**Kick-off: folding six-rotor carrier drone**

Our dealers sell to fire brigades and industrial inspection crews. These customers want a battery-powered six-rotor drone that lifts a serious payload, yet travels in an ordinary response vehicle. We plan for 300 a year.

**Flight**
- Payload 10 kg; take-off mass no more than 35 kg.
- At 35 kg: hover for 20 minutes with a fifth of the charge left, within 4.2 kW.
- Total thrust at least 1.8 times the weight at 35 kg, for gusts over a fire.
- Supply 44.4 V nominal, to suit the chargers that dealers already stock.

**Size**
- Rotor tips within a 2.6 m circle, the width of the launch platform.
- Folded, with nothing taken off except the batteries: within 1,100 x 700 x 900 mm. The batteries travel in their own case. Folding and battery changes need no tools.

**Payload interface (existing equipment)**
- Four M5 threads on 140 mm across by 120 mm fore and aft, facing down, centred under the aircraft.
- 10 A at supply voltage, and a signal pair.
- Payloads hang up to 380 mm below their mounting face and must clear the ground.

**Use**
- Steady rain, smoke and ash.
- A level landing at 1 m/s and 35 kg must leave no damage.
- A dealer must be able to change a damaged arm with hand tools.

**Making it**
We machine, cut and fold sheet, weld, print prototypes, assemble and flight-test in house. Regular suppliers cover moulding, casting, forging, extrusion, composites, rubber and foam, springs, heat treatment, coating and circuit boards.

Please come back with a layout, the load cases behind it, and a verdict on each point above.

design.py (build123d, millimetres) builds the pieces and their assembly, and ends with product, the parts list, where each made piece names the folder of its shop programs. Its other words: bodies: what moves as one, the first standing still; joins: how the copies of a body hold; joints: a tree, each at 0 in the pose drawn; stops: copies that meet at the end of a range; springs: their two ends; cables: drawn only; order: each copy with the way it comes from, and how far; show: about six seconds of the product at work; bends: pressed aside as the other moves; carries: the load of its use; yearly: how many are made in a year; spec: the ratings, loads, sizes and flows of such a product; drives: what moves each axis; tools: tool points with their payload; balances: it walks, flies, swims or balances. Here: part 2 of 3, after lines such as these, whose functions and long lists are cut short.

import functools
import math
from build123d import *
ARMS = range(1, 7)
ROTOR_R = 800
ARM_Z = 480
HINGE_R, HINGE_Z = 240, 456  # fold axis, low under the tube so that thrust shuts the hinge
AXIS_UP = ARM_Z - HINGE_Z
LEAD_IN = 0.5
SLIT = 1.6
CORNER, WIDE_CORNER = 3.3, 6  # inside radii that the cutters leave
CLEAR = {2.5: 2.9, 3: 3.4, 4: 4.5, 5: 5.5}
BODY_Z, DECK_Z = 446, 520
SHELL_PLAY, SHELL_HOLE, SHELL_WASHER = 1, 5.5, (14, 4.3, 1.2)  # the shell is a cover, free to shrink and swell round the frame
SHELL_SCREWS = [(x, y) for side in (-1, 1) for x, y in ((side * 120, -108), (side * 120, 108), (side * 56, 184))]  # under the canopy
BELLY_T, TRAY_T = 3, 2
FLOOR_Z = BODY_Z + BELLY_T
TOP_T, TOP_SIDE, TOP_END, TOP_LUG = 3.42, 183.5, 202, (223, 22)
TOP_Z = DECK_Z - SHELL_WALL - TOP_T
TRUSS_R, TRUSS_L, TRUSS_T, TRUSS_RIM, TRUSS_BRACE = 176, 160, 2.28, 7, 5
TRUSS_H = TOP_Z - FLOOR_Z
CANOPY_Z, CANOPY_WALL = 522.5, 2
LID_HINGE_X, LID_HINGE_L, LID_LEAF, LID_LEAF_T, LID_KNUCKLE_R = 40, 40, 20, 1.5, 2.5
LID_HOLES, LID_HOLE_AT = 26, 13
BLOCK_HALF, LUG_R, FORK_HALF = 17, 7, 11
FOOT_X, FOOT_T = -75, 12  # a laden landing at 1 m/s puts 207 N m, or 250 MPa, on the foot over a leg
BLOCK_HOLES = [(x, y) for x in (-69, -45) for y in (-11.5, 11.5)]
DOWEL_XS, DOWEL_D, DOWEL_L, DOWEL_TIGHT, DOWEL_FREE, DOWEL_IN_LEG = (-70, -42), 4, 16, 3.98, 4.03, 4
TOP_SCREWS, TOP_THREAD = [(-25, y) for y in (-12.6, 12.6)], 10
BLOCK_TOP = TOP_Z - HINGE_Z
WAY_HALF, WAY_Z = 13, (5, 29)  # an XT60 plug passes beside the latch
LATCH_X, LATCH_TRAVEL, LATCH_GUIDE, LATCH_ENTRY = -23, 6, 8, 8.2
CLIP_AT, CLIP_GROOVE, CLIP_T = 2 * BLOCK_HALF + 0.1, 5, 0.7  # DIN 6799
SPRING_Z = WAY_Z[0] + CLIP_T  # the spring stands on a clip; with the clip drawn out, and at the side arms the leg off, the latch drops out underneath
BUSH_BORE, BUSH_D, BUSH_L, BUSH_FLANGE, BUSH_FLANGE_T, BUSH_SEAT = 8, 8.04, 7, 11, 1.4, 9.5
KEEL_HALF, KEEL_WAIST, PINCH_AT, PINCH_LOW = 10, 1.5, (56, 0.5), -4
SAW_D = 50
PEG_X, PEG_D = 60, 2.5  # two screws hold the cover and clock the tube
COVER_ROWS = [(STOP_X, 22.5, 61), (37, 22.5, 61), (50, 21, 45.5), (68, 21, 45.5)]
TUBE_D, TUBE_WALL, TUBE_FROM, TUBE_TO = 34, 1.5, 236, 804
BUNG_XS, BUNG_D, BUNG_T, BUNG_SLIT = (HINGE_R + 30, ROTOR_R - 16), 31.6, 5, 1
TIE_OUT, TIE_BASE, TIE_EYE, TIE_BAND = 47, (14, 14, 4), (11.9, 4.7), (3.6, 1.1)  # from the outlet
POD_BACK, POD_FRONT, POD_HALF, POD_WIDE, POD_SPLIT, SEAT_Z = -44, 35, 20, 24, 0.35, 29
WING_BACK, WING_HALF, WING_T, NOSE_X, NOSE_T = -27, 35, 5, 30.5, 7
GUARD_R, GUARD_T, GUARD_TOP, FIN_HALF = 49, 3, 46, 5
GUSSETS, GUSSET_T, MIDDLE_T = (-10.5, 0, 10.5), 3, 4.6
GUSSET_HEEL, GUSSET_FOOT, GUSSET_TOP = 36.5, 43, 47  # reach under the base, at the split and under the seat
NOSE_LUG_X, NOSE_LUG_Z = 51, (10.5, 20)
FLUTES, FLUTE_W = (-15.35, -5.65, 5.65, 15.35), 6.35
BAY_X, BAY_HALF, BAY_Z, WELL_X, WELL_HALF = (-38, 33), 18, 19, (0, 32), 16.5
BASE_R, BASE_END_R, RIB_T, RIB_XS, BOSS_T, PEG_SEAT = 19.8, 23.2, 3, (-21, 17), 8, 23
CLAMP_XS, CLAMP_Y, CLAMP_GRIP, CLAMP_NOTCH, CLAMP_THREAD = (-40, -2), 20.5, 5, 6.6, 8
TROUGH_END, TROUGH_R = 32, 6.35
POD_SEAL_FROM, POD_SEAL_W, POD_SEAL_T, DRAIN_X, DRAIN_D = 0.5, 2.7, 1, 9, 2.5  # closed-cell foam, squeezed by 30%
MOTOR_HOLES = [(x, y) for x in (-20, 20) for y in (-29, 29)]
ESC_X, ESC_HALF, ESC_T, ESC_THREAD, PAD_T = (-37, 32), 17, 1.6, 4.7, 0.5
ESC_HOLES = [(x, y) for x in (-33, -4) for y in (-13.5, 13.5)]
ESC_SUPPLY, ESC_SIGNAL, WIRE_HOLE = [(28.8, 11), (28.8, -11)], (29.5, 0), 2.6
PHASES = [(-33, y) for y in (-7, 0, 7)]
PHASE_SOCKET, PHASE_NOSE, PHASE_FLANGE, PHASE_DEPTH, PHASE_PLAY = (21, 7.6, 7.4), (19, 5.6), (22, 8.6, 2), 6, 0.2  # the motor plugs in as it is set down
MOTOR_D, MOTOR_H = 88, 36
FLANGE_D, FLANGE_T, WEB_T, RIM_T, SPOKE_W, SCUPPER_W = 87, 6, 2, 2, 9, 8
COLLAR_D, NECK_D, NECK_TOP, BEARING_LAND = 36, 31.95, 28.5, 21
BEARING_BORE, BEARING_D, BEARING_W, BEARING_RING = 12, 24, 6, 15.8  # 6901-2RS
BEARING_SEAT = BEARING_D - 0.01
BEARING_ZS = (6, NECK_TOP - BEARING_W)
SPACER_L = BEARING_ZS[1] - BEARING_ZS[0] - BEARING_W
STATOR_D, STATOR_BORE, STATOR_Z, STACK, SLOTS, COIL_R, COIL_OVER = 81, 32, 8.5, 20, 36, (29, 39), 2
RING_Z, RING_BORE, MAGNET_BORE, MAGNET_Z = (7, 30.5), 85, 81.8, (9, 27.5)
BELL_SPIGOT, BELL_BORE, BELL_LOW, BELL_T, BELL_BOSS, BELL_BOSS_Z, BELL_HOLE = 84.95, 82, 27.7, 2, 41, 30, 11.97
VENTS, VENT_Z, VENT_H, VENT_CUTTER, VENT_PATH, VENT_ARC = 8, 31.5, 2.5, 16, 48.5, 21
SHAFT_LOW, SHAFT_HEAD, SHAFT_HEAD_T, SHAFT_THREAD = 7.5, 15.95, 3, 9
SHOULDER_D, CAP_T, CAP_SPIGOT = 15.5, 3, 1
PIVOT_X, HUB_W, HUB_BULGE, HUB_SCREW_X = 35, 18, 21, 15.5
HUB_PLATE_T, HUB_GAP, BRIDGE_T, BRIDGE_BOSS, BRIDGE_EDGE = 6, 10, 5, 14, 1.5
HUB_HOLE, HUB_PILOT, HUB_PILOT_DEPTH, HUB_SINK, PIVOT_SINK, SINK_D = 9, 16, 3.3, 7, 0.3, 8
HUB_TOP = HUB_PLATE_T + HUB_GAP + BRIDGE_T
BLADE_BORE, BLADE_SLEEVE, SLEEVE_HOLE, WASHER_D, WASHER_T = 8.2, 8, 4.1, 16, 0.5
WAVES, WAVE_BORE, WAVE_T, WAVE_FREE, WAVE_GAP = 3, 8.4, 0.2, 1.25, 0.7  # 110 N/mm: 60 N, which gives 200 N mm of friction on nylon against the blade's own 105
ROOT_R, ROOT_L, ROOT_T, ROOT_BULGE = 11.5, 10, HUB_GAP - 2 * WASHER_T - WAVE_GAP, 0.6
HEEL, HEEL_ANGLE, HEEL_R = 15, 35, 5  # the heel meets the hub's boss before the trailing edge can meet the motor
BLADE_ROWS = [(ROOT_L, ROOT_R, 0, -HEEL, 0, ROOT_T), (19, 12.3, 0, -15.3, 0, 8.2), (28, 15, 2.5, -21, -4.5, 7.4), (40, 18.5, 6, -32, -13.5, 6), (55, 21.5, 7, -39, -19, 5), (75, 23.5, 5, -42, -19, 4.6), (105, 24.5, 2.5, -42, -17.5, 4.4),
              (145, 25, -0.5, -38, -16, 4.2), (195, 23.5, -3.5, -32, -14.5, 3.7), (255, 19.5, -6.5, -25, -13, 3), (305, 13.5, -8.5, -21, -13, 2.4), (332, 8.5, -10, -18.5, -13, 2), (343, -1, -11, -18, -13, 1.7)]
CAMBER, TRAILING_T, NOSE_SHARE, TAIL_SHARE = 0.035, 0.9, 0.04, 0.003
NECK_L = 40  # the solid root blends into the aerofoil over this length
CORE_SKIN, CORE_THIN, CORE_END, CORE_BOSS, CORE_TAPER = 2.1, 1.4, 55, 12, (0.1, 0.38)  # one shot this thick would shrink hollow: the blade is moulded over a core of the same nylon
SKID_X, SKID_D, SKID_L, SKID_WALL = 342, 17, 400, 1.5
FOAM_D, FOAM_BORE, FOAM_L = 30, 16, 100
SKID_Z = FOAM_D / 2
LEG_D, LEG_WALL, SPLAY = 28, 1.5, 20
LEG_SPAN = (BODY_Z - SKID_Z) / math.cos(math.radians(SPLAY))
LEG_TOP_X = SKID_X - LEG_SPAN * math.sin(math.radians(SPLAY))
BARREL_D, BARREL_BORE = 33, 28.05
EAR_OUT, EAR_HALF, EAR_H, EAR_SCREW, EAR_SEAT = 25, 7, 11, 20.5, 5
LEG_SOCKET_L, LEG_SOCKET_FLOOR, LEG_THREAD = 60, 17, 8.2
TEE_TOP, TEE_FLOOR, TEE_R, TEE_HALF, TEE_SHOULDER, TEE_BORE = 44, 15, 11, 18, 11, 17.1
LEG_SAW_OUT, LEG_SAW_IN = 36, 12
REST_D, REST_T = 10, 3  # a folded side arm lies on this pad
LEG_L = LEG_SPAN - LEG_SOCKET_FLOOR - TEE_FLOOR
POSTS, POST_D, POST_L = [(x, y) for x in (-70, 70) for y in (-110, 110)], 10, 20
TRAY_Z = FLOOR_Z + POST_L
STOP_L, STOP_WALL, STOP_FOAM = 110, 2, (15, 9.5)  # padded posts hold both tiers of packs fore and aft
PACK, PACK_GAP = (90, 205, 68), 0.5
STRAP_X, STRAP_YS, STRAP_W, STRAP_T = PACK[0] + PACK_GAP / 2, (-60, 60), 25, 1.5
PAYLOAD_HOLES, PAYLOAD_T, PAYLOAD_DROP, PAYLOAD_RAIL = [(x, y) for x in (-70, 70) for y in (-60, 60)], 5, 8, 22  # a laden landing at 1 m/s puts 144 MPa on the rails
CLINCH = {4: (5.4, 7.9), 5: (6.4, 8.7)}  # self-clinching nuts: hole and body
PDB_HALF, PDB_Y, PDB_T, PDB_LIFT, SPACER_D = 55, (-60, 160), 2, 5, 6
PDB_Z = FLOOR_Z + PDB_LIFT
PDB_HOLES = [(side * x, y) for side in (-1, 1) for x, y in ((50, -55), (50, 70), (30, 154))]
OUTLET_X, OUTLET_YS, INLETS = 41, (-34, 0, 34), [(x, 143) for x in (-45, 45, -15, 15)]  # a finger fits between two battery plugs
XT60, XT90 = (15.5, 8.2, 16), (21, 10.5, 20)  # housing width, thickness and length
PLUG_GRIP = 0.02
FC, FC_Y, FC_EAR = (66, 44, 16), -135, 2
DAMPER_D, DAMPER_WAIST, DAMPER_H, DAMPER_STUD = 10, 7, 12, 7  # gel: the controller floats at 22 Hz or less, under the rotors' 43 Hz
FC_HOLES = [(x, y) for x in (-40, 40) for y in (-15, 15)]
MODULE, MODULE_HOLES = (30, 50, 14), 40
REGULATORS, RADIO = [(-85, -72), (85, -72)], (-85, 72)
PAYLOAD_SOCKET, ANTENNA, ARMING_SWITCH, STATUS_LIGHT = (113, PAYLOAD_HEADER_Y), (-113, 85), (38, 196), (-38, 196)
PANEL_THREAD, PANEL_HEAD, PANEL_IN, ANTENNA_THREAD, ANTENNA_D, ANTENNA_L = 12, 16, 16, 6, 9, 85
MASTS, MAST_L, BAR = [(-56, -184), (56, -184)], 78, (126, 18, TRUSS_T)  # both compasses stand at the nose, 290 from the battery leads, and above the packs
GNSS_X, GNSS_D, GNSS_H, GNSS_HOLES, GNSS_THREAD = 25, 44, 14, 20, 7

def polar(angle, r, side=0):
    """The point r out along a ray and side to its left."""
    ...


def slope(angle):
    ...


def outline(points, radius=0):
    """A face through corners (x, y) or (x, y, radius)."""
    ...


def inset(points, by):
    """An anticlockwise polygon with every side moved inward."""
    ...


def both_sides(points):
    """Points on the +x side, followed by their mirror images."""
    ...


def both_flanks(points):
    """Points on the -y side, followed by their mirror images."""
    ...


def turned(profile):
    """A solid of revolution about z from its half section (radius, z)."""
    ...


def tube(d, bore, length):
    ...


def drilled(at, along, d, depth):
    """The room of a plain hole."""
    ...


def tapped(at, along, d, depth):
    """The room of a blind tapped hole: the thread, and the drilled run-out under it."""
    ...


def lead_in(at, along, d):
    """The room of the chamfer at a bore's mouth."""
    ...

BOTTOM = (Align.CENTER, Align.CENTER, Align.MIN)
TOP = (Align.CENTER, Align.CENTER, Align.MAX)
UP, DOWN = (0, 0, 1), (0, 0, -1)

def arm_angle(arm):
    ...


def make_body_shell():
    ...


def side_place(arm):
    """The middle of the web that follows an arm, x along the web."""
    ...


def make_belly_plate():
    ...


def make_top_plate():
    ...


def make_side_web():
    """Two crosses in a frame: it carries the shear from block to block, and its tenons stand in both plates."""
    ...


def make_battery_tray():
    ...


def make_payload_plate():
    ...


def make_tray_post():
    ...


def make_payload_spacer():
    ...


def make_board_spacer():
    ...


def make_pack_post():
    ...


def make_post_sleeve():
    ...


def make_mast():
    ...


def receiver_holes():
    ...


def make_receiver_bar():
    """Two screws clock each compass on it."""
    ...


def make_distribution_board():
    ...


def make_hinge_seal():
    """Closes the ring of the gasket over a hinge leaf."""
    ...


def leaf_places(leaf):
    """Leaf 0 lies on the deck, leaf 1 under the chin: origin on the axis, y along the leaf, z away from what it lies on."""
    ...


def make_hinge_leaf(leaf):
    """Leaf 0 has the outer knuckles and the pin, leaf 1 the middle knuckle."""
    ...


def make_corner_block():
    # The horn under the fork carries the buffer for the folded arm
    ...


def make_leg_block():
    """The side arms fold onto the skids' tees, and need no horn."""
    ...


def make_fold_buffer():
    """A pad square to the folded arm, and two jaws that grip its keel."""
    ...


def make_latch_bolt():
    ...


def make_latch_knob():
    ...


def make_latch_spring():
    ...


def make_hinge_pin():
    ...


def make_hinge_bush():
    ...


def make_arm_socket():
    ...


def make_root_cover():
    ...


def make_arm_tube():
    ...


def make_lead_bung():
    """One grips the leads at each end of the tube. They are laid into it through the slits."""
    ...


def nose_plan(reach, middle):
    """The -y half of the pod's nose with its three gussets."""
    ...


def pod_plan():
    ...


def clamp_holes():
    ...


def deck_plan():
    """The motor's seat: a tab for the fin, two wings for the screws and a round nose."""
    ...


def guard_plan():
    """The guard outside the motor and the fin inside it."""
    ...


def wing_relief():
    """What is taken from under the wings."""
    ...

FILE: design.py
def make_motor_pod():
    with BuildPart() as part:
        with BuildSketch(Plane.XY.offset(SEAT_Z - NOSE_T)):
            add(deck_plan())
        extrude(amount=GUARD_TOP - SEAT_Z + NOSE_T)
        with BuildSketch(Plane.XY.offset(SEAT_Z)):
            Circle(2 * GUARD_R)
            add(guard_plan(), mode=Mode.SUBTRACT)
        extrude(amount=GUARD_TOP, mode=Mode.SUBTRACT)
        with BuildSketch(Plane.XY.offset(SEAT_Z - WING_T)):
            add(outline(wing_relief()))
        extrude(amount=-NOSE_T, mode=Mode.SUBTRACT)
        # the block that clamps the tube, and its sloping gussets
        with BuildSketch(Plane.XY.offset(POD_SPLIT)):
            add(outline(pod_plan()))
        extrude(amount=SEAT_Z - WING_T - POD_SPLIT)
        with BuildSketch(Plane.XZ):
            add(outline([(GUSSET_FOOT, POD_SPLIT), (GUSSET_TOP, SEAT_Z - NOSE_T), (NOSE_LUG_X, SEAT_Z - NOSE_T), (NOSE_LUG_X, POD_SPLIT)]))
        extrude(amount=POD_HALF, both=True, mode=Mode.SUBTRACT)
        # the lug on the middle gusset
        with BuildSketch(Plane.XZ):
            add(outline([(GUSSET_FOOT, NOSE_LUG_Z[0]), (NOSE_LUG_X, NOSE_LUG_Z[0]), (NOSE_LUG_X, SEAT_Z - WING_T), (GUSSET_FOOT, SEAT_Z - WING_T)]))
        extrude(amount=MIDDLE_T / 2, both=True)
        with BuildSketch(Plane.XY.offset(NOSE_LUG_Z[1])):
            Rectangle(2 * GUARD_R, 2 * MIDDLE_T, align=(Align.MIN, Align.CENTER))
            Circle(GUARD_R, mode=Mode.SUBTRACT)
        extrude(amount=NOSE_T, mode=Mode.SUBTRACT)
        # the controller's bay, the well for its leads, and the saddle for the tube
        with BuildSketch(Plane.XY.offset(BAY_Z)):
            add(outline(both_flanks([(x, -BAY_HALF) for x in BAY_X]), CORNER))
        extrude(amount=SEAT_Z - BAY_Z, mode=Mode.SUBTRACT)
        with BuildSketch():
            add(outline(both_flanks([(x, -WELL_HALF) for x in WELL_X]), WIDE_CORNER))
        extrude(amount=BAY_Z, mode=Mode.SUBTRACT)
        add(trough(WELL_X[0] + 2 * TROUGH_R), mode=Mode.SUBTRACT)
        with Locations(*[(x, y, SEAT_Z) for x, y in MOTOR_HOLES]):
            Hole(CLEAR[4] / 2)
        add([tapped((x, y, POD_SPLIT), UP, 3, CLAMP_THREAD) for x, y in clamp_holes()], mode=Mode.SUBTRACT)
        add([tapped((x, y, BAY_Z), DOWN, 2.5, ESC_THREAD) for x, y in ESC_HOLES], mode=Mode.SUBTRACT)
    return part.part


def trough(end):
    """The tube's seat along x, rounded at its blind end."""
    return Solid.revolve(outline([(POD_BACK - 1, 0), (end, 0), (end, TUBE_D / 2, TROUGH_R), (POD_BACK - 1, TUBE_D / 2)]), 360, Axis.X)


def base_profile():
    """Outside of the ribbed base (x, radius): two wide ribs take the screws."""
    back, front = CLAMP_XS
    ribs = sorted([(x, RIB_T / 2) for x in RIB_XS] + [(front, BOSS_T / 2)])
    points = [(POD_BACK, POD_WIDE), (back + BOSS_T / 2, POD_WIDE), (back + BOSS_T / 2, BASE_R, CORNER)]
    for x, half in ribs:
        points += [(x - half, BASE_R, CORNER), (x - half, POD_WIDE), (x + half, POD_WIDE), (x + half, BASE_R, CORNER)]
    return points + [(TROUGH_END, BASE_R, CORNER), (TROUGH_END, BASE_END_R), (GUSSET_FOOT, BASE_END_R)]


def base_plan():
    return both_flanks([(POD_BACK, -POD_WIDE - 1), (POD_FRONT, -POD_WIDE - 1), *nose_plan(GUSSET_FOOT, GUSSET_FOOT)])


def flute_centres():
    """The flutes between the gussets run through the last rib, just clear of the round."""
    return [(y, -math.sqrt((BASE_R + FLUTE_W / 2 + 0.1) ** 2 - y * y)) for y in FLUTES]


def make_ribbed_base():
    with BuildPart() as part:
        with BuildSketch():
            add(outline([(POD_BACK, 0), *base_profile(), (GUSSET_FOOT, 0)]))
        revolve(axis=Axis.X)
        with BuildSketch(Plane.XY.offset(-POD_SPLIT)):
            add(outline(base_plan()))
        extrude(amount=-POD_WIDE, mode=Mode.INTERSECT)
        with BuildSketch(Plane.XZ):
            add(outline([(GUSSET_FOOT, -POD_SPLIT), (GUSSET_HEEL, -BASE_END_R), (GUSSET_FOOT, -BASE_END_R)]))
        extrude(amount=POD_HALF, both=True, mode=Mode.SUBTRACT)
        with BuildSketch(Plane.YZ.offset(POD_FRONT + CORNER)):
            with Locations(*[(y, z - FLUTE_W) for y, z in flute_centres()]):
                SlotCenterToCenter(2 * FLUTE_W, FLUTE_W, rotation=90)
        extrude(amount=TROUGH_END - POD_FRONT - 2 * CORNER, mode=Mode.SUBTRACT)
        add(trough(TROUGH_END), mode=Mode.SUBTRACT)
        with Locations((DRAIN_X, 0)):
            Hole(DRAIN_D / 2, POD_WIDE)
        with BuildSketch(Plane.XY.offset(-CLAMP_GRIP)):
            with Locations(*[(x, y + math.copysign(CLAMP_NOTCH / 2, y)) for x, y in clamp_holes()]):
                SlotCenterToCenter(CLAMP_NOTCH, CLAMP_NOTCH, rotation=90)
        extrude(amount=-POD_WIDE, mode=Mode.SUBTRACT)
        with Locations(*clamp_holes()):
            Hole(CLEAR[3] / 2)
        # the screw that clocks the pod on the tube
        with Locations(Pos(CLAMP_XS[1], 0, -POD_WIDE) * Rot(180, 0, 0)):
            CounterBoreHole(1.5, CLAMP_NOTCH / 2, POD_WIDE - PEG_SEAT)
    return part.part


def make_pod_seal():
    """Shuts the split round the well, from one side of the tube to the other."""
    inner, outer = TUBE_D / 2, TUBE_D / 2 + POD_SEAL_W
    with BuildPart() as part:
        with BuildSketch():
            add(outline(both_flanks([(POD_SEAL_FROM, -outer), (TROUGH_END + POD_SEAL_W, -outer, 2)])))
            add(outline(both_flanks([(0, -inner), (TROUGH_END, -inner, TROUGH_R)])), mode=Mode.SUBTRACT)
        extrude(amount=POD_SEAL_T)
    return part.part


def make_speed_controller():
    with BuildPart() as part:
        with BuildSketch():
            add(outline(both_flanks([(x, -ESC_HALF) for x in ESC_X]), 3))
            with Locations(*ESC_HOLES):
                Circle(1.35, mode=Mode.SUBTRACT)
            with Locations(*ESC_SUPPLY):
                Circle(WIRE_HOLE / 2, mode=Mode.SUBTRACT)
        extrude(amount=ESC_T)
    return part.part


def make_thermal_pad():
    with BuildPart() as part:
        with BuildSketch():
            add(outline(both_flanks([(ESC_X[0], -ESC_HALF), (WELL_X[0], -ESC_HALF)]), 3))
            with Locations(*ESC_HOLES):
                Circle(1.5, mode=Mode.SUBTRACT)
        extrude(amount=PAD_T)
    return part.part


# ---------------------------------------------------------------- motor

def motor_base_profile():
    r, land, (low, high) = BEARING_SEAT / 2, BEARING_LAND / 2, BEARING_ZS
    return [(r + 0.4, 0), (FLANGE_D / 2, 0), (FLANGE_D / 2, FLANGE_T), (COLLAR_D / 2, FLANGE_T), (COLLAR_D / 2, STATOR_Z), (NECK_D / 2, STATOR_Z), (NECK_D / 2, NECK_TOP - 0.5), (NECK_D / 2 - 0.5, NECK_TOP),
            (r + 0.4, NECK_TOP), (r, NECK_TOP - 0.4), (r, high), (land, high), (land, low + BEARING_W), (r, low + BEARING_W), (r, 0.4)]


@functools.cache
def motor_base_pockets():
    """Four pockets between the spokes that carry the screws; rain runs out of each through a gap in the rim."""
    with BuildSketch() as pockets:
        Circle(FLANGE_D / 2 - RIM_T)
        Circle(COLLAR_D / 2 + 1, mode=Mode.SUBTRACT)
        for x, y in MOTOR_HOLES[:2]:
            Rectangle(FLANGE_D, SPOKE_W, rotation=math.degrees(math.atan2(y, x)), mode=Mode.SUBTRACT)
        fillet([v for v in pockets.vertices() if abs(v.Y) > 1e-6], CORNER + 1)
        with PolarLocations(FLANGE_D / 2, 4):
            SlotCenterToCenter(SCUPPER_W, SCUPPER_W)
    return pockets.sketch


def phase_slot(length, width):
    with BuildSketch() as slot:
        with Locations(PHASES[1]):
            SlotOverall(length, width, rotation=90)
    return slot.sketch


def make_motor_base():
    with BuildPart() as part:
        add(turned(motor_base_profile()))
        with BuildSketch(Plane.XY.offset(WEB_T)):
            add(motor_base_pockets())
        extrude(amount=FLANGE_T, mode=Mode.SUBTRACT)
        with Locations(*MOTOR_HOLES):
            Hole(2)
        extrude(phase_slot(*(side + PHASE_PLAY for side in PHASE_NOSE)), WEB_T, mode=Mode.SUBTRACT)
    return part.part


def bell_profile():
    r, hole = MOTOR_D / 2, BELL_HOLE / 2
    return [(hole, NECK_TOP), (SHOULDER_D / 2, NECK_TOP), (SHOULDER_D / 2, BELL_BOSS_Z), (BELL_BOSS / 2, BELL_BOSS_Z), (BELL_BOSS / 2, MOTOR_H - BELL_T), (BELL_BORE / 2, MOTOR_H - BELL_T), (BELL_BORE / 2, BELL_LOW),
            (BELL_SPIGOT / 2 - 0.3, BELL_LOW), (BELL_SPIGOT / 2, BELL_LOW + 0.3), (BELL_SPIGOT / 2, RING_Z[1]), (r, RING_Z[1]), (r, MOTOR_H - 0.8), (r - 0.8, MOTOR_H), (hole + 0.4, MOTOR_H), (hole, MOTOR_H - 0.4)]


def make_rotor_bell():
    with BuildPart() as part:
        add(turned(bell_profile()))
        with BuildSketch(Plane.XY.offset(VENT_Z)):
            with PolarLocations(0, VENTS):
                SlotArc(Edge.make_circle(VENT_PATH, start_angle=-VENT_ARC / 2, end_angle=VENT_ARC / 2), VENT_CUTTER)
        extrude(amount=VENT_H, mode=Mode.SUBTRACT)
        with GridLocations(2 * HUB_SCREW_X, 0, 2, 1):
            Hole(2, 2 * MOTOR_H)
    return part.part


def shaft_profile():
    r, head, top = BEARING_BORE / 2, SHAFT_HEAD / 2, MOTOR_H + SHAFT_HEAD_T
    return [(0, SHAFT_LOW), (r - 0.5, SHAFT_LOW), (r, SHAFT_LOW + 0.5), (r, MOTOR_H), (head, MOTOR_H), (head, top - 0.5), (head - 0.5, top), (0, top)]


def make_rotor_shaft():
    with BuildPart() as part:
        add(turned(shaft_profile()))
        add(tapped((0, 0, SHAFT_LOW), UP, 5, SHAFT_THREAD), mode=Mode.SUBTRACT)
    return part.part


def make_bearing_spacer():
    return tube(SHOULDER_D, BEARING_BORE + 0.1, SPACER_L)


def cap_profile():
    r = BEARING_BORE / 2 - 0.05
    return [(CLEAR[5] / 2, -CAP_T), (SHOULDER_D / 2, -CAP_T), (SHOULDER_D / 2, 0), (r, 0), (r, CAP_SPIGOT - 0.3), (r - 0.3, CAP_SPIGOT), (CLEAR[5] / 2, CAP_SPIGOT)]


def make_shaft_cap():
    return turned(cap_profile())


def make_stator():
    inner, outer = COIL_R
    with BuildPart() as part:
        with BuildSketch(Plane.XY.offset(STATOR_Z)):
            Circle(STATOR_D / 2)
            Circle(STATOR_BORE / 2, mode=Mode.SUBTRACT)
            with PolarLocations(0, 6):
                SlotArc(Edge.make_circle(22.5, start_angle=-15, end_angle=15), 7, mode=Mode.SUBTRACT)
        extrude(amount=STACK)
        with BuildSketch(Plane.XY.offset(STATOR_Z - COIL_OVER)):
            with PolarLocations(0, SLOTS):
                add(outline(both_flanks([(inner, -2.3), (outer, -3)])))
        extrude(amount=STACK + 2 * COIL_OVER)
    return part.part


def make_magnet_ring():
    r, steel, magnet = MOTOR_D / 2, RING_BORE / 2, MAGNET_BORE / 2
    return turned([(steel, RING_Z[0]), (r, RING_Z[0]), (r, RING_Z[1]), (steel, RING_Z[1]), (steel, MAGNET_Z[1]), (magnet, MAGNET_Z[1]), (magnet, MAGNET_Z[0]), (steel, MAGNET_Z[0])])


# ---------------------------------------------------------------- propeller

@functools.cache
def hub_plan():
    with BuildSketch() as plan:
        SlotCenterToCenter(2 * PIVOT_X, HUB_W)
        Circle(HUB_BULGE / 2)
        fillet([v for v in plan.vertices() if abs(v.X) < HUB_BULGE / 2], WIDE_CORNER)
    return plan.sketch


def make_hub_plate():
    with BuildPart() as part:
        extrude(hub_plan(), HUB_PLATE_T)
        add(drilled((0, 0, 0), UP, HUB_PILOT, HUB_PILOT_DEPTH), mode=Mode.SUBTRACT)
        add(lead_in((0, 0, 0), UP, HUB_PILOT), mode=Mode.SUBTRACT)
        Hole(HUB_HOLE / 2)
        with GridLocations(2 * HUB_SCREW_X, 0, 2, 1):
            Hole(CLEAR[4] / 2)
        with GridLocations(2 * PIVOT_X, 0, 2, 1):
            Hole(2)
    return part.part


def make_hub_bridge():
    top = HUB_GAP + BRIDGE_T
    with BuildPart() as part:
        extrude(Pos(0, 0, HUB_GAP) * hub_plan(), BRIDGE_T)
        fillet(part.edges().group_by(Axis.Z)[-1], BRIDGE_EDGE)
        with GridLocations(2 * HUB_SCREW_X, 0, 2, 1):
            Cylinder(BRIDGE_BOSS / 2, HUB_GAP, align=BOTTOM)
        Hole(HUB_HOLE / 2)
        # the blade screws fit closely, and so carry a blade's pull of 2 kN in double shear
        for x, hole, sink in ((HUB_SCREW_X, CLEAR[4], HUB_SINK), (PIVOT_X, SLEEVE_HOLE, PIVOT_SINK)):
            with Locations((-x, 0, top), (x, 0, top)):
                CounterBoreHole(hole / 2, SINK_D / 2, sink)
    return part.part


def make_blade_sleeve():
    return tube(BLADE_SLEEVE, SLEEVE_HOLE, HUB_GAP)


def make_wave_washer():
    """At its free height, about its middle plane."""
    swing, steps = (WAVE_FREE - WAVE_T) / 2, 12 * WAVES
    turns = [2 * math.pi * i / steps for i in range(steps)]
    rims = [Edge.make_spline([(d / 2 * math.cos(a), d / 2 * math.sin(a), swing * math.cos(WAVES * a) - WAVE_T / 2) for a in turns], periodic=True) for d in (WAVE_BORE, WASHER_D)]
    with BuildPart() as part:
        add(Solid.extrude(Face.make_surface_from_curves(*rims), (0, 0, WAVE_T)))
    return part.part


def blade_stations(count=25):
    """Rows on curves that pass through the given ones and never overshoot them; they crowd toward root and tip."""
    rows = BLADE_ROWS
    rates = [[(v - u) / (b[0] - a[0]) for u, v in zip(a, b)] for a, b in zip(rows, rows[1:])]
    slopes = [[1, 0, 0, 0, 0, 0], *([2 * p * q / (p + q) if p * q > 0 else 0 for p, q in zip(a, b)] for a, b in zip(rates, rates[1:])), rates[-1]]
    stations = []
    for i in range(count):
        k = min(i * (len(rows) - 1) // (count - 1), len(rows) - 2)
        t, h = i * (len(rows) - 1) / (count - 1) - k, rows[k + 1][0] - rows[k][0]
        stations.append([(1 + 2 * t) * (1 - t) ** 2 * a + t * (1 - t) ** 2 * h * p + t * t * (3 - 2 * t) * b + t * t * (t - 1) * h * q for a, b, p, q in zip(rows[k], rows[k + 1], slopes[k], slopes[k + 1])])
    return stations


def grown(x):
    """From 0 at the root to 1 where the neck ends."""
    t = min(1, (x - ROOT_L) / NECK_L)
    return t * t * (3 - 2 * t)


def camber_point(row, u):
    """The point on the mean line at u of the chord from the leading edge."""
    x, lead_y, lead_z, trail_y, trail_z, _ = row
    return Vector(x, lead_y + (trail_y - lead_y) * u, lead_z + (trail_z - lead_z) * u + grown(x) * CAMBER * (lead_y - trail_y) * 4 * u * (1 - u))


def half_thickness(row, u):
    share, thick = grown(row[0]), row[5]
    return ((1 - share) * thick + share * math.sqrt(u) * (2.6 * (1 - u) * (thick - TRAILING_T / 2) + TRAILING_T)) / 2


def through(*curves):
    return Wire([Edge.make_spline(points, parameters=list(range(len(points)))) for points in curves])


def aerofoil(row):
    """A section that grows from the root's flat bar into a cambered aerofoil: top, tail, underside and nose."""
    share, steps = grown(row[0]), 6
    bulge = (1 - share) * ROOT_BULGE / (row[1] - row[3])
    nose, tail = bulge + share * NOSE_SHARE, 1 - bulge - share * TAIL_SHARE
    us = [nose + (tail - nose) * (i / steps) * (1 + 2 * i / steps) / 3 for i in range(steps + 1)]
    top, under = ([camber_point(row, u) + Vector(0, 0, side * half_thickness(row, u)) for u in us[::side]] for side in (1, -1))
    return through(top, [top[-1], camber_point(row, 1), under[0]], under, [under[-1], camber_point(row, 0), top[0]])


def core_section(row):
    """One skin inside the aerofoil, and narrower where the neck thins out."""
    edge, taper = CORE_SKIN / (row[1] - row[3]), grown(row[0]) ** 3
    nose, tail = edge + taper * CORE_TAPER[0], 1 - edge - taper * CORE_TAPER[1]
    us = [nose + (tail - nose) * i / 3 for i in range(4)]
    top, under = ([camber_point(row, u) + Vector(0, 0, side * max(CORE_THIN / 2, half_thickness(row, u) - CORE_SKIN)) for u in us[::side]] for side in (1, -1))
    return through(top, [top[-1], under[0]], under, [under[-1], top[0]])


def root_plan(by):
    """Round behind the pivot, with a heel on the trailing side."""
    r, heel = ROOT_R - by, HEEL - by
    flank = (heel * math.cos(math.radians(HEEL_ANGLE)) - r) / math.sin(math.radians(HEEL_ANGLE))
    return outline([(ROOT_L, r), (-r, r, r), (-r, -r * slope(45 - HEEL_ANGLE / 2), r), (flank, -heel, HEEL_R - by), (ROOT_L, -heel)])


@functools.cache
def blade_outside():
    # The solid neck bears the pull and the bending together with 23 MPa in laden hover and 34 MPa at 3,700 rpm
    with BuildPart() as part:
        add(Solid.make_loft([Pos(0, 0, side * ROOT_T / 2) * root_plan(abs(side) * ROOT_BULGE).outer_wire() for side in (-1, 0, 1)]))
        add(Solid.make_loft([aerofoil(row) for row in blade_stations()]))
    return part.part


@functools.cache
def core_outside():
    """A tongue in the neck, and a boss round the pivot by which the second mould holds it."""
    with BuildPart() as part:
        extrude(root_plan(CORE_SKIN), ROOT_T / 2 - CORE_SKIN, both=True)
        add(Solid.make_loft([core_section(row) for row in blade_stations() if row[0] <= CORE_END]))
        Cylinder(CORE_BOSS / 2, ROOT_T)
    return part.part


@functools.cache
def make_blade_core_ccw():
    with BuildPart() as part:
        add(core_outside())
        Hole(BLADE_BORE / 2, ROOT_T)
    return part.part


@functools.cache
def make_blade_ccw():
    with BuildPart() as part:
        add(blade_outside())
        add(core_outside(), mode=Mode.SUBTRACT)
    return part.part


def other_hand(piece):
    # Every second propeller is mirrored: six of one hand could not balance their torque
    with BuildPart() as part:
        add(piece)
        mirror(about=Plane.XZ, mode=Mode.REPLACE)
    return part.part


def make_blade_core_cw():
    return other_hand(make_blade_core_ccw())


def make_blade_cw():
    return other_hand(make_blade_ccw())


# ---------------------------------------------------------------- landing gear

@functools.cache
def barrel_plan(side):
    """A barrel for the leg, with a pinch ear toward side x."""
    with BuildSketch() as plan:
        Circle(BARREL_D / 2)
        with Locations((side * EAR_OUT / 2, 0)):
            Rectangle(EAR_OUT, 2 * EAR_HALF)
        fillet([v for v in plan.vertices() if abs(abs(v.Y) - EAR_HALF) < 1e-6 and abs(v.X) < BARREL_D / 2], WIDE_CORNER)
    return plan.sketch


def pinch(side, mouth, inward):
    """What the pinch clamp takes out of a barrel whose mouth is at that height: slit, screw hole and the seat of the head."""
    x, z = side * EAR_SCREW, mouth + inward * EAR_H / 2
    with BuildPart() as cut:
        with BuildSketch(Plane.XZ):
            with Locations((side * LEG_SAW_OUT, mouth + inward * (LEG_SAW_IN - SAW_D / 2))):
                SlotCenterToCenter(SAW_D, SAW_D, rotation=90)
        extrude(amount=SLIT / 2, both=True)
        for along, start, d in (((0, -1, 0), 0, 4), ((0, 1, 0), 0, CLEAR[4]), ((0, 1, 0), EAR_SEAT, SINK_D)):
            add(drilled((x, start, z), along, d, BARREL_D / 2))
    return cut.part


def leg_socket_profile():
    back, out, ear = -EAR_OUT - 1, -BARREL_D / 2 - 0.2, EAR_H - LEG_SOCKET_L
    return [(back, -LEG_SOCKET_L), (BARREL_D, -LEG_SOCKET_L), (BARREL_D, -BARREL_D * slope(SPLAY)), (back, -back * slope(SPLAY)), (back, -LEG_SOCKET_FLOOR), (out, -LEG_SOCKET_FLOOR, WIDE_CORNER), (out, ear + 3, WIDE_CORNER), (back, ear)]


def leg_socket_holes(points):
    """Mouths of holes in the slanted face, under those points of the block, and their direction."""
    c, s = math.cos(math.radians(SPLAY)), math.sin(math.radians(SPLAY))
    return [((HINGE_R + x - LEG_TOP_X) * c, y, (LEG_TOP_X - HINGE_R - x) * s) for x, y in points], (-s, 0, -c)


def make_leg_socket():
    (mouths, along), (dowels, _) = leg_socket_holes(BLOCK_HOLES), leg_socket_holes([(x, 0) for x in DOWEL_XS])
    with BuildPart() as part:
        with BuildSketch(Plane.XY.offset(-LEG_SOCKET_L)):
            add(barrel_plan(-1))
        extrude(amount=LEG_SOCKET_L - LEG_SOCKET_FLOOR)
        with Locations((0, 0, -LEG_SOCKET_FLOOR)):
            with Locations(((BARREL_D / 2 - EAR_OUT) / 2, 0, 0)):
                Box(BARREL_D / 2 + EAR_OUT, BARREL_D, 2 * LEG_SOCKET_FLOOR, align=BOTTOM)
        with BuildSketch(Plane.XZ):
            add(outline(leg_socket_profile()))
        extrude(amount=BARREL_D, both=True, mode=Mode.INTERSECT)
        add(drilled((0, 0, -LEG_SOCKET_FLOOR), DOWN, BARREL_BORE, LEG_SOCKET_L), mode=Mode.SUBTRACT)
        add(lead_in((0, 0, -LEG_SOCKET_L), UP, BARREL_BORE), mode=Mode.SUBTRACT)
        add(pinch(-1, -LEG_SOCKET_L, 1), mode=Mode.SUBTRACT)
        add([tapped(at, along, 4, LEG_THREAD) for at in mouths], mode=Mode.SUBTRACT)
        add([drilled(at, along, d, DOWEL_IN_LEG + more) for at in dowels for d, more in ((DOWEL_FREE, 1), (DOWEL_D - 0.2, 2))], mode=Mode.SUBTRACT)
    return part.part


def tee_profile():
    out, ear = BARREL_D / 2 + 0.2, TEE_TOP - EAR_H
    return [(-out, TEE_FLOOR, 10), (-TEE_R, 2, WIDE_CORNER), (-TEE_R, -TEE_R, TEE_R), (TEE_R, -TEE_R, TEE_R), (TEE_R, 2, WIDE_CORNER), (out, TEE_FLOOR, 10), (out, ear - 3, WIDE_CORNER), (EAR_OUT + 0.2, ear), (EAR_OUT + 0.2, TEE_TOP), (-out, TEE_TOP)]


def make_tee():
    with BuildPart() as part:
        with BuildSketch(Plane.XY.offset(TEE_SHOULDER)):
            add(barrel_plan(1))
        extrude(amount=TEE_TOP - TEE_SHOULDER)
        with Locations((0, 0, TEE_SHOULDER)):
            Box(2 * EAR_OUT, 2 * TEE_HALF, BARREL_D, align=TOP)
        with BuildSketch(Plane.XZ):
            add(outline(tee_profile()))
        extrude(amount=TEE_HALF, both=True, mode=Mode.INTERSECT)
        add(drilled((0, 0, TEE_FLOOR), UP, BARREL_BORE, TEE_TOP), mode=Mode.SUBTRACT)
        add(drilled((0, -TEE_HALF, 0), (0, 1, 0), TEE_BORE, 2 * TEE_HALF), mode=Mode.SUBTRACT)
        add([lead_in((0, 0, TEE_TOP), DOWN, BARREL_BORE), *(lead_in((0, side * TEE_HALF, 0), (0, -side, 0), TEE_BORE) for side in (-1, 1))], mode=Mode.SUBTRACT)
        add(pinch(1, TEE_TOP, -1), mode=Mode.SUBTRACT)
    return part.part


def make_leg():
    return tube(LEG_D, LEG_D - 2 * LEG_WALL, LEG_L)


def make_skid():
    return tube(SKID_D, SKID_D - 2 * SKID_WALL, SKID_L)


def make_skid_sleeve():
    return tube(FOAM_D, FOAM_BORE, FOAM_L)


# ---------------------------------------------------------------- bought parts

CAP_HEADS = {2.5: (4.5, 2), 3: (5.5, 2.5), 4: (7, 3), 5: (8.5, 4)}  # ISO 4762: head, key
BUTTON_HEADS = {2.5: (4.7, 1.5), 3: (5.7, 2), 4: (7.6, 2.5), 5: (9.5, 3)}  # ISO 7380: head, key
LOCK_NUTS = {3: (5.5, 2.4, 4), 4: (7, 3.2, 5)}  # ISO 10511: flats, hexagon, height


def keyed(body, top, key, depth):
    with BuildPart() as part:
        add(body)
        with BuildSketch(Plane.XY.offset(top)):
            RegularPolygon(key / 2, 6, major_radius=False)
        extrude(amount=-depth, mode=Mode.SUBTRACT)
    return part.part


def make_cap_screw(d, length):
    head, key = CAP_HEADS[d]
    return keyed(turned([(0, -length), (d / 2, -length), (d / 2, 0), (head / 2, 0), (head / 2, 0.9 * d), (0.45 * head, d), (0, d)]), d, key, 0.55 * d)


def make_button_screw(d, length):
    head, key = BUTTON_HEADS[d]
    return keyed(turned([(0, -length), (d / 2, -length), (d / 2, 0), (head / 2, 0), (head / 2, 0.1 * d), (0.4 * head, 0.35 * d), (0.6 * key, 0.55 * d), (0, 0.55 * d)]), 0.55 * d, key, 0.35 * d)


def make_sunk_screw(length):
    """ISO 10642 M4."""
    return keyed(turned([(0, -length), (2, -length), (2, -2.48), (4.48, 0), (0, 0)]), 0, 2.5, 1.5)


def make_dowel():
    r = DOWEL_D / 2
    return turned([(0, 0), (r - 0.4, 0), (r, 0.4), (r, DOWEL_L - 0.4), (r - 0.4, DOWEL_L), (0, DOWEL_L)])


def make_arm_rest():
    return turned([(0, -REST_T), (REST_D / 2, -REST_T), (REST_D / 2, 0), (0, 0)])


def make_nut(d, flats, height, collar=0):
    with BuildPart() as part:
        with BuildSketch():
            RegularPolygon(flats / 2, 6, major_radius=False)
        extrude(amount=height)
        if collar:
            Cylinder(0.47 * flats, collar, align=BOTTOM)
        Hole(d / 2)
    return part.part


def make_clinch_nut(d):
    shank, body = (size / 2 for size in CLINCH[d])
    return turned([(d / 2, -0.9), (shank, -0.9), (shank, 0), (body, 0), (body, 2), (d / 2, 2)])

def make_clip():
    with BuildPart() as part:
        with BuildSketch():
            Circle(5.5)
            Circle(CLIP_GROOVE / 2, mode=Mode.SUBTRACT)
            Rectangle(6, 0.85 * CLIP_GROOVE, align=(Align.MIN, Align.CENTER), mode=Mode.SUBTRACT)
        extrude(amount=CLIP_T)
    return part.part


def make_pack():
    with BuildPart() as part:
        with BuildSketch(Plane.XZ):
            RectangleRounded(PACK[0], PACK[2], 4, align=(Align.CENTER, Align.MIN))
        extrude(amount=PACK[1] / 2, both=True)
    return part.part


def make_strap():
    """Drawn tight round the four packs and under the tray."""
    loop = both_sides([(STRAP_X, -TRAY_T, 0.2), (STRAP_X, 2 * PACK[2], 4)])
    with BuildPart() as part:
        with BuildSketch(Plane.XZ):
            add(outline([(x, z, r + STRAP_T) for x, z, r in inset(loop, -STRAP_T)]))
            add(outline(loop), mode=Mode.SUBTRACT)
        extrude(amount=STRAP_W / 2, both=True)
    return part.part


def make_cable_tie():
    """Drawn round an arm's three leads, on its adhesive saddle."""
    (wide, high), (band, thick) = TIE_EYE, TIE_BAND
    with BuildPart() as part:
        Box(*TIE_BASE, align=BOTTOM)
        with BuildSketch(Plane.YZ):
            with Locations((0, TIE_BASE[2] + high / 2)):
                SlotOverall(wide + 2 * thick, high + 2 * thick)
                SlotOverall(wide, high - 0.02, mode=Mode.SUBTRACT)
        extrude(amount=band / 2, both=True)
    return part.part


def make_socket(size):
    """A keyed two-pole socket that opens toward +z."""
    width, thick, length = size
    with BuildPart() as part:
        Box(width, thick, length, align=BOTTOM)
        with BuildSketch(Plane.XY.offset(length)):
            add(plug_nose(size))
        extrude(amount=-length / 2, mode=Mode.SUBTRACT)
    return part.part


def plug_nose(size, grip=0):
    x, y = (side / 2 - 1 + grip for side in size[:2])
    return outline(both_flanks([(-x, -y), (x - 2, -y), (x, 2 - y)]))


def make_plug(size):
    width, thick, length = size
    with BuildPart() as part:
        Box(width, thick, length / 2, align=BOTTOM)
        extrude(plug_nose(size, PLUG_GRIP), -length / 2)
    return part.part


def make_phase_socket():
    *plan, high = PHASE_SOCKET
    with BuildPart() as part:
        extrude(phase_slot(*plan), high)
        extrude(Pos(0, 0, high) * phase_slot(*PHASE_NOSE), -PHASE_DEPTH - 0.5, mode=Mode.SUBTRACT)
        chamfer(part.faces().sort_by(Axis.Z)[-1].inner_wires()[0].edges(), LEAD_IN)
    return part.part


def make_phase_plug():
    """From the pod's seat. Its flange is bedded in sealant on the floor of the motor's base."""
    *plan, thick = PHASE_FLANGE
    tip = BAY_Z + PAD_T + ESC_T + PHASE_SOCKET[2] - PHASE_DEPTH - SEAT_Z
    with BuildPart() as part:
        extrude(Pos(0, 0, WEB_T) * phase_slot(*plan), thick)
        extrude(Pos(0, 0, tip) * phase_slot(*(side + 2 * PLUG_GRIP for side in PHASE_NOSE)), WEB_T - tip)
    return part.part


def make_flight_controller():
    with BuildPart() as part:
        with BuildSketch():
            RectangleRounded(*FC[:2], 4)
        extrude(amount=FC[2])
        with BuildSketch():
            RectangleRounded(2 * FC_HOLES[-1][0] + 10, FC[1] - 2, 4)
            with Locations(*FC_HOLES):
                Circle(CLEAR[3] / 2, mode=Mode.SUBTRACT)
        extrude(amount=FC_EAR)
    return part.part


def make_damper():
    r, waist, top = DAMPER_D / 2, DAMPER_WAIST / 2, DAMPER_H + DAMPER_STUD
    return turned([(0, -DAMPER_STUD), (1.5, -DAMPER_STUD), (1.5, 0), (r, 0), (r, 1), (waist, 2.5), (waist, DAMPER_H - 2.5), (r, DAMPER_H - 1), (r, DAMPER_H), (1.5, DAMPER_H), (1.5, top), (0, top)])


def make_module():
    with BuildPart() as part:
        with BuildSketch():
            RectangleRounded(*MODULE[:2], 3)
        extrude(amount=MODULE[2])
        add([drilled((0, end * MODULE_HOLES / 2, 0), UP, 3, 7) for end in (-1, 1)], mode=Mode.SUBTRACT)
    return part.part


def make_receiver():
    r = GNSS_D / 2
    with BuildPart() as part:
        add(turned([(0, 0), (r, 0, 1), (r, GNSS_H, 7), (0, GNSS_H)]))
        add([drilled((end * GNSS_HOLES / 2, 0, 0), UP, 3, GNSS_THREAD) for end in (-1, 1)], mode=Mode.SUBTRACT)
    return part.part


def panel_part(head, thread=PANEL_THREAD):
    """A head under the belly, given from the axis outward, on a threaded barrel."""
    return turned([*head, (head[-1][0], 0), (thread / 2, 0), (thread / 2, PANEL_IN), (0, PANEL_IN)])


def make_payload_socket():
    return panel_part([(0, -2), (4, -2), (4, -8), (PANEL_HEAD / 2, -8)])


def make_arming_switch():
    return panel_part([(0, -2), (PANEL_HEAD / 2, -2, 1)])


def make_status_light():
    return panel_part([(0, -10), (PANEL_HEAD / 2, -10, 7)])


def make_antenna():
    return panel_part([(0, -ANTENNA_L), (ANTENNA_D / 2, -ANTENNA_L, 3)], ANTENNA_THREAD)


# ---------------------------------------------------------------- places

FLIP = Rot(180, 0, 0)
TO_SIDE = Rot(-90, 0, 0)  # z to +y
TO_OUT = Rot(0, 90, 0)  # z to +x
LEG_ARMS = (1, 4)
BARE_ARMS = [k for k in ARMS if k not in LEG_ARMS]
CCW_ARMS, CW_ARMS = ARMS[1::2], ARMS[::2]
PACKS_Z = TRAY_Z + TRAY_T
PAYLOAD_Z = BODY_Z - PAYLOAD_DROP - PAYLOAD_T
FC_Z = PACKS_Z + DAMPER_H
PDB_TOP = PDB_Z + PDB_T
MODULES = [*REGULATORS, RADIO]
MAST_Z = DECK_Z + SHELL_WASHER[2]
BAR_Y, GNSS_Z = MASTS[0][1], MAST_Z + MAST_L + BAR[2]


def on_arm(arm, r=0, z=0):
    return Rot(0, 0, arm_angle(arm)) * Pos(r, 0, z)


def hinge(arm):
    return on_arm(arm, HINGE_R, HINGE_Z)


def pod(arm):
    return on_arm(arm, ROTOR_R, ARM_Z)


def motor(arm):
    return pod(arm) * Pos(0, 0, SEAT_Z)


def hub(arm):
    return motor(arm) * Pos(0, 0, MOTOR_H) * Rot(0, 0, 90)


def pivots(arms=ARMS):
    """Blade pivots, on the hub plate."""
    return [hub(k) * Rot(0, 0, turn) * Pos(PIVOT_X, 0, HUB_PLATE_T) for k in arms for turn in (0, 180)]


def tee(arm):
    return on_arm(arm, SKID_X, SKID_Z) * Rot(0, -SPLAY, 0)


def leg_top(arm):
    return tee(arm) * Pos(0, 0, LEG_SPAN)


def outlet(arm):
    """Its back on the board, z outward."""
    x, y = polar(arm_angle(arm), 1)
    side, row = math.copysign(1, x), OUTLET_YS[1 + round(y)]
    return Plane((side * OUTLET_X, row, PDB_TOP + XT60[1] / 2), x_dir=(0, side, 0), z_dir=(side, 0, 0)).location


def tie(arm):
    """On the floor in front of the outlet, x outward."""
    x, y, _ = (outlet(arm) * Pos(0, 0, TIE_OUT)).position
    return Pos(x, y, FLOOR_Z) * Rot(0, 0, 0 if x > 0 else 180)


if __name__ == "__main__":
    cap, button = functools.cache(make_cap_screw), functools.cache(make_button_screw)
    nut3, nut4 = (make_nut(d, *LOCK_NUTS[d]) for d in (3, 4))
    block, leg_block, buffer, dowel, web, sunk_screw = make_corner_block(), make_leg_block(), make_fold_buffer(), make_dowel(), make_side_web(), make_sunk_screw(12)
    bolt, knob, spring, pin, bush, clip = make_latch_bolt(), make_latch_knob(), make_latch_spring(), make_hinge_pin(), make_hinge_bush(), make_clip()
    socket, cover, arm_tube, bung = make_arm_socket(), make_root_cover(), make_arm_tube(), make_lead_bung()
    motor_pod, ribbed_base, controller, pad = make_motor_pod(), make_ribbed_base(), make_speed_controller(), make_thermal_pad()
    pod_seal, phase_socket, phase_plug, wave_washer, arm_rest = make_pod_seal(), make_phase_socket(), make_phase_plug(), make_wave_washer(), make_arm_rest()
    motor_base, stator, ring, bell, shaft, spacer, shaft_cap = make_motor_base(), make_stator(), make_magnet_ring(), make_rotor_bell(), make_rotor_shaft(), make_bearing_spacer(), make_shaft_cap()
    inner_ring, outer_ring = tube(BEARING_RING, BEARING_BORE, BEARING_W), tube(BEARING_D, BEARING_RING + 0.6, BEARING_W)
    hub_plate, bridge, sleeve, washer, blade_ccw, blade_cw = make_hub_plate(), make_hub_bridge(), make_blade_sleeve(), tube(WASHER_D, BLADE_BORE, WASHER_T), make_blade_ccw(), make_blade_cw()
    core_ccw, core_cw = make_blade_core_ccw(), make_blade_core_cw()
    leg_socket, leg, tee_piece, skid, foam = make_leg_socket(), make_leg(), make_tee(), make_skid(), make_skid_sleeve()
    post, payload_spacer, board_spacer, clinch_nut, mast, receiver = make_tray_post(), make_payload_spacer(), make_board_spacer(), make_clinch_nut(5), make_mast(), make_receiver()
    pack, strap, damper, module, leaves, block_washer = make_pack(), make_strap(), make_damper(), make_module(), [make_hinge_leaf(i) for i in (0, 1)], tube(9, 4.3, 0.8)
    cable_tie, xt60, xt60_plug, xt90, xt90_plug = make_cable_tie(), make_socket(XT60), make_plug(XT60), make_socket(XT90), make_plug(XT90)
    pack_post, post_sleeve, top_nut, panel_nut, wide_washer, hinge_seal = make_pack_post(), make_post_sleeve(), make_clinch_nut(4), make_nut(PANEL_THREAD, 18, 6), tube(*SHELL_WASHER), make_hinge_seal()
    strip_place = leaf_places(1)[0] * Pos(LID_HINGE_X, LID_HOLE_AT, -LID_KNUCKLE_R - CANOPY_WALL)
    assembly = Compound(children=[
        Pos(0, 0, BODY_Z) * make_belly_plate(),  # Belly plate-1
        Pos(0, 0, BODY_Z) * make_body_shell(),  # Body shell-1
        *[hinge(k) * block for k in BARE_ARMS],  # Corner block
        *[hinge(k) * leg_block for k in LEG_ARMS],  # Leg block
        *[hinge(k) * buffer for k in BARE_ARMS],  # Fold buffer
        *[hinge(k) * Pos(x, 0, -LUG_R - BELLY_T - (DOWEL_IN_LEG if k in LEG_ARMS else 1)) * dowel for k in ARMS for x in DOWEL_XS],  # Block dowel
        *[side_place(k) * Pos(0, TRUSS_T / 2, FLOOR_Z + TRUSS_H / 2) * Rot(90, 0, 0) * web for k in ARMS],  # Side web
        Pos(0, 0, TOP_Z) * make_top_plate(),  # Top plate-1
        *[hinge(k) * Pos(x, y, BLOCK_TOP + TOP_T - 0.02) * sunk_screw for k in ARMS for x, y in TOP_SCREWS],  # Top screw
        *[Pos(x, y, TOP_Z) * FLIP * top_nut for x, y in SHELL_SCREWS + MASTS],  # Top nut
        *[Pos(x, y, DECK_Z) * wide_washer for x, y in SHELL_SCREWS],  # Shell washer
        *[Pos(x, y, MAST_Z) * button(4, 10) for x, y in SHELL_SCREWS],  # Shell screw
        *[hinge(k) * Pos(x, y, FOOT_T - LUG_R) * cap(4, 22) for k in ARMS for x, y in BLOCK_HOLES],  # Block screw
        *[hinge(k) * Pos(x, y, -LUG_R - BELLY_T) * FLIP * block_washer for k in BARE_ARMS for x, y in BLOCK_HOLES],  # Block washer
        *[hinge(k) * Pos(x, y, -LUG_R - BELLY_T - 0.8) * FLIP * nut4 for k in BARE_ARMS for x, y in BLOCK_HOLES],  # Block nut
        *[tie(k) * cable_tie for k in ARMS],  # Cable tie
        *[hinge(k) * Pos(LATCH_X, 0, 0) * bolt for k in ARMS],  # Latch bolt
        *[hinge(k) * Pos(LATCH_X, 0, -LUG_R) * knob for k in ARMS],  # Latch knob
        *[hinge(k) * Pos(LATCH_X, 0, SPRING_Z) * spring for k in ARMS],  # Latch spring
        *[hinge(k) * Pos(LATCH_X, 0, WAY_Z[0]) * Rot(0, 0, 180) * clip for k in ARMS],  # Latch clip
        *[hinge(k) * Pos(0, -BLOCK_HALF, 0) * TO_SIDE * pin for k in ARMS],  # Hinge pin
        *[hinge(k) * Pos(0, CLIP_AT - BLOCK_HALF + 0.05, 0) * TO_SIDE * Rot(0, 0, -90) * clip for k in ARMS],  # Hinge clip
        *[hinge(k) * Rot(0, 0, turn) * Pos(0, -BUSH_SEAT, 0) * TO_SIDE * bush for k in ARMS for turn in (0, 180)],  # Hinge bush
        *[hinge(k) * socket for k in ARMS],  # Arm socket
        *[hinge(k) * Pos(PINCH_AT[0], KEEL_HALF, PINCH_AT[1]) * TO_SIDE * cap(4, 20) for k in ARMS],  # Socket screw
        *[hinge(k) * cover for k in ARMS],  # Root cover
        *[hinge(k) * Pos(PEG_X, 0, AXIS_UP) * Rot(turn, 0, 0) * Pos(0, 0, COVER_ROWS[-1][1] + 0.03) * button(PEG_D, 6) for k in ARMS for turn in (-90, 90)],  # Cover screw
        *[on_arm(k, TUBE_FROM, ARM_Z) * arm_tube for k in ARMS],  # Arm tube
        *[on_arm(k, r, ARM_Z) * TO_OUT * bung for k in ARMS for r in BUNG_XS],  # Lead bung
        *[pod(k) * motor_pod for k in ARMS],  # Motor pod
        *[pod(k) * ribbed_base for k in ARMS],  # Ribbed base
        *[pod(k) * Pos(0, 0, POD_SPLIT - POD_SEAL_T) * pod_seal for k in ARMS],  # Pod seal
        *[pod(k) * Pos(x, y, -CLAMP_GRIP) * FLIP * cap(3, 12) for k in ARMS for x, y in clamp_holes()],  # Pod screw
        *[pod(k) * Pos(CLAMP_XS[1], 0, -PEG_SEAT) * FLIP * button(3, 8) for k in ARMS],  # Clocking screw
        *[pod(k) * Pos(0, 0, BAY_Z) * pad for k in ARMS],  # Thermal pad
        *[pod(k) * Pos(0, 0, BAY_Z + PAD_T) * controller for k in ARMS],  # Speed controller
        *[pod(k) * Pos(x, y, BAY_Z + PAD_T + ESC_T) * cap(2.5, 6) for k in ARMS for x, y in ESC_HOLES],  # Controller screw
        *[pod(k) * Pos(0, 0, BAY_Z + PAD_T + ESC_T) * phase_socket for k in ARMS],  # Phase socket
        *[motor(k) * phase_plug for k in ARMS],  # Phase plug
        *[motor(k) * motor_base for k in ARMS],  # Motor base
        *[motor(k) * Pos(x, y, -WING_T) * FLIP * cap(4, 10) for k in ARMS for x, y in MOTOR_HOLES],  # Motor screw
        *[motor(k) * stator for k in ARMS],  # Stator
        *[motor(k) * Pos(0, 0, z) * outer_ring for k in ARMS for z in BEARING_ZS],  # Bearing outer ring
        *[motor(k) * Pos(0, 0, z) * inner_ring for k in ARMS for z in BEARING_ZS],  # Bearing inner ring
        *[motor(k) * Pos(0, 0, BEARING_ZS[0] + BEARING_W) * spacer for k in ARMS],  # Bearing spacer
        *[motor(k) * shaft for k in ARMS],  # Rotor shaft
        *[motor(k) * Pos(0, 0, BEARING_ZS[0]) * shaft_cap for k in ARMS],  # Shaft cap
        *[motor(k) * Pos(0, 0, BEARING_ZS[0] - CAP_T) * FLIP * button(5, 12) for k in ARMS],  # Shaft screw
        *[motor(k) * Rot(0, 0, 90) * bell for k in ARMS],  # Rotor bell
        *[motor(k) * ring for k in ARMS],  # Magnet ring
        *[hub(k) * hub_plate for k in ARMS],  # Hub plate
        *[hub(k) * Pos(0, 0, HUB_PLATE_T) * bridge for k in ARMS],  # Hub bridge
        *[hub(k) * Pos(side * HUB_SCREW_X, 0, HUB_TOP - HUB_SINK) * cap(4, 20) for k in ARMS for side in (-1, 1)],  # Hub screw
        *[place * sleeve for place in pivots()],  # Blade sleeve
        *[place * Pos(0, 0, z) * washer for place in pivots() for z in (0, WASHER_T + ROOT_T)],  # Blade washer
        *[place * Pos(0, 0, HUB_GAP - WAVE_GAP / 2) * wave_washer for place in pivots()],  # Wave washer
        *[place * Pos(0, 0, HUB_GAP + BRIDGE_T - PIVOT_SINK) * button(4, 20) for place in pivots()],  # Blade screw
        *[place * Pos(0, 0, WASHER_T + ROOT_T / 2) * blade_ccw for place in pivots(CCW_ARMS)],  # Blade CCW
        *[place * Pos(0, 0, WASHER_T + ROOT_T / 2) * blade_cw for place in pivots(CW_ARMS)],  # Blade CW
        *[place * Pos(0, 0, WASHER_T + ROOT_T / 2) * core_ccw for place in pivots(CCW_ARMS)],  # Blade core CCW
        *[place * Pos(0, 0, WASHER_T + ROOT_T / 2) * core_cw for place in pivots(CW_ARMS)],  # Blade core CW
        *[leg_top(k) * leg_socket for k in LEG_ARMS],  # Leg socket
        *[tee(k) * Pos(0, 0, TEE_FLOOR) * leg for k in LEG_ARMS],  # Leg
        *[tee(k) * tee_piece for k in LEG_ARMS],  # Tee
        *[tee(k) * Pos(EAR_OUT, 0, TEE_TOP - EAR_H / 2) * Rot(0, -90, 0) * arm_rest for k in LEG_ARMS],  # Arm rest
        *[place * TO_SIDE * cap(4, 12) for k in LEG_ARMS for place in (leg_top(k) * Pos(-EAR_SCREW, EAR_SEAT, EAR_H / 2 - LEG_SOCKET_L), tee(k) * Pos(EAR_SCREW, EAR_SEAT, TEE_TOP - EAR_H / 2))],  # Leg screw
        *[tee(k) * Pos(0, -SKID_L / 2, 0) * TO_SIDE * skid for k in LEG_ARMS],  # Skid
        *[tee(k) * Pos(0, y, 0) * TO_SIDE * foam for k in LEG_ARMS for y in (-SKID_L / 2, SKID_L / 2 - FOAM_L)],  # Skid sleeve
        *[Pos(x, y, FLOOR_Z) * board_spacer for x, y in PDB_HOLES],  # Board spacer
        Pos(0, 0, PDB_Z) * make_distribution_board(),  # Distribution board-1
        *[Pos(x, y, PDB_TOP) * button(3, 16) for x, y in PDB_HOLES],  # Board screw
        *[Pos(x, y, BODY_Z) * FLIP * nut3 for x, y in PDB_HOLES],  # Board nut
        *[outlet(k) * xt60 for k in ARMS],  # Arm outlet
        *[outlet(k) * Pos(0, 0, XT60[2]) * xt60_plug for k in ARMS],  # Arm plug
        *[Pos(x, y, PDB_TOP) * Rot(0, 0, 90) * xt90 for x, y in INLETS],  # Battery inlet
        *[Pos(x, y, PDB_TOP + XT90[2]) * Rot(0, 0, 90) * xt90_plug for x, y in INLETS],  # Battery plug
        *[Pos(x, y, FLOOR_Z) * module for x, y in REGULATORS],  # Regulator
        Pos(*RADIO, FLOOR_Z) * module,  # Radio-1
        *[Pos(x, y + end * MODULE_HOLES / 2, BODY_Z) * FLIP * button(3, 8) for x, y in MODULES for end in (-1, 1)],  # Module screw
        Pos(*PAYLOAD_SOCKET, BODY_Z) * make_payload_socket(),  # Payload socket-1
        Pos(*PAYLOAD_SOCKET, FLOOR_Z) * panel_nut,  # Payload socket nut-1
        Pos(*ARMING_SWITCH, BODY_Z) * make_arming_switch(),  # Arming switch-1
        Pos(*STATUS_LIGHT, BODY_Z) * make_status_light(),  # Status light-1
        *[Pos(x, y, FLOOR_Z) * panel_nut for x, y in (ARMING_SWITCH, STATUS_LIGHT)],  # Panel nut
        Pos(*ANTENNA, BODY_Z) * make_antenna(),  # Antenna-1
        Pos(*ANTENNA, FLOOR_Z) * make_nut(ANTENNA_THREAD, 10, 3.2),  # Antenna nut-1
        *[Pos(x, y, FLOOR_Z) * post for x, y in POSTS],  # Tray post
        *[Pos(x, y, BODY_Z - PAYLOAD_DROP) * payload_spacer for x, y in POSTS],  # Payload spacer
        Pos(0, 0, PAYLOAD_Z) * make_payload_plate(),  # Payload plate-1
        *[Pos(x, y, PAYLOAD_Z + PAYLOAD_T) * clinch_nut for x, y in PAYLOAD_HOLES],  # Payload nut
        *[Pos(x, y, PAYLOAD_Z) * FLIP * cap(5, 25) for x, y in POSTS],  # Payload screw
        Pos(0, 0, TRAY_Z) * make_battery_tray(),  # Battery tray-1
        *[Pos(x, y, PACKS_Z) * pack_post for x, y in POSTS],  # Pack post
        *[Pos(x, y, PACKS_Z) * post_sleeve for x, y in POSTS],  # Post sleeve
        *[Pos(x, y, PACKS_Z + STOP_L) * cap(5, 120) for x, y in POSTS],  # Tray screw
        *[Pos(side * (PACK[0] + PACK_GAP) / 2, 0, PACKS_Z + tier * PACK[2]) * pack for tier in (0, 1) for side in (-1, 1)],  # Battery
        *[Pos(0, y, PACKS_Z) * strap for y in STRAP_YS],  # Battery strap
        *[Pos(x, y + FC_Y, PACKS_Z) * damper for x, y in FC_HOLES],  # Damper
        Pos(0, FC_Y, FC_Z) * make_flight_controller(),  # Flight controller-1
        *[Pos(x, y + FC_Y, 0) * place * nut3 for place in (Pos(0, 0, TRAY_Z) * FLIP, Pos(0, 0, FC_Z + FC_EAR)) for x, y in FC_HOLES],  # Damper nut
        *[Pos(x, y, MAST_Z) * mast for x, y in MASTS],  # Mast
        *[Pos(x, y, DECK_Z) * wide_washer for x, y in MASTS],  # Mast washer
        *[Pos(x, y, GNSS_Z) * cap(4, 90) for x, y in MASTS],  # Mast screw
        Pos(0, BAR_Y, MAST_Z + MAST_L) * make_receiver_bar(),  # Receiver bar-1
        *[Pos(x, BAR_Y, GNSS_Z) * receiver for x in (-GNSS_X, GNSS_X)],  # Satellite receiver
        *[Pos(x, BAR_Y, MAST_Z + MAST_L) * FLIP * button(3, 8) for x, _ in receiver_holes()],  # Receiver screw
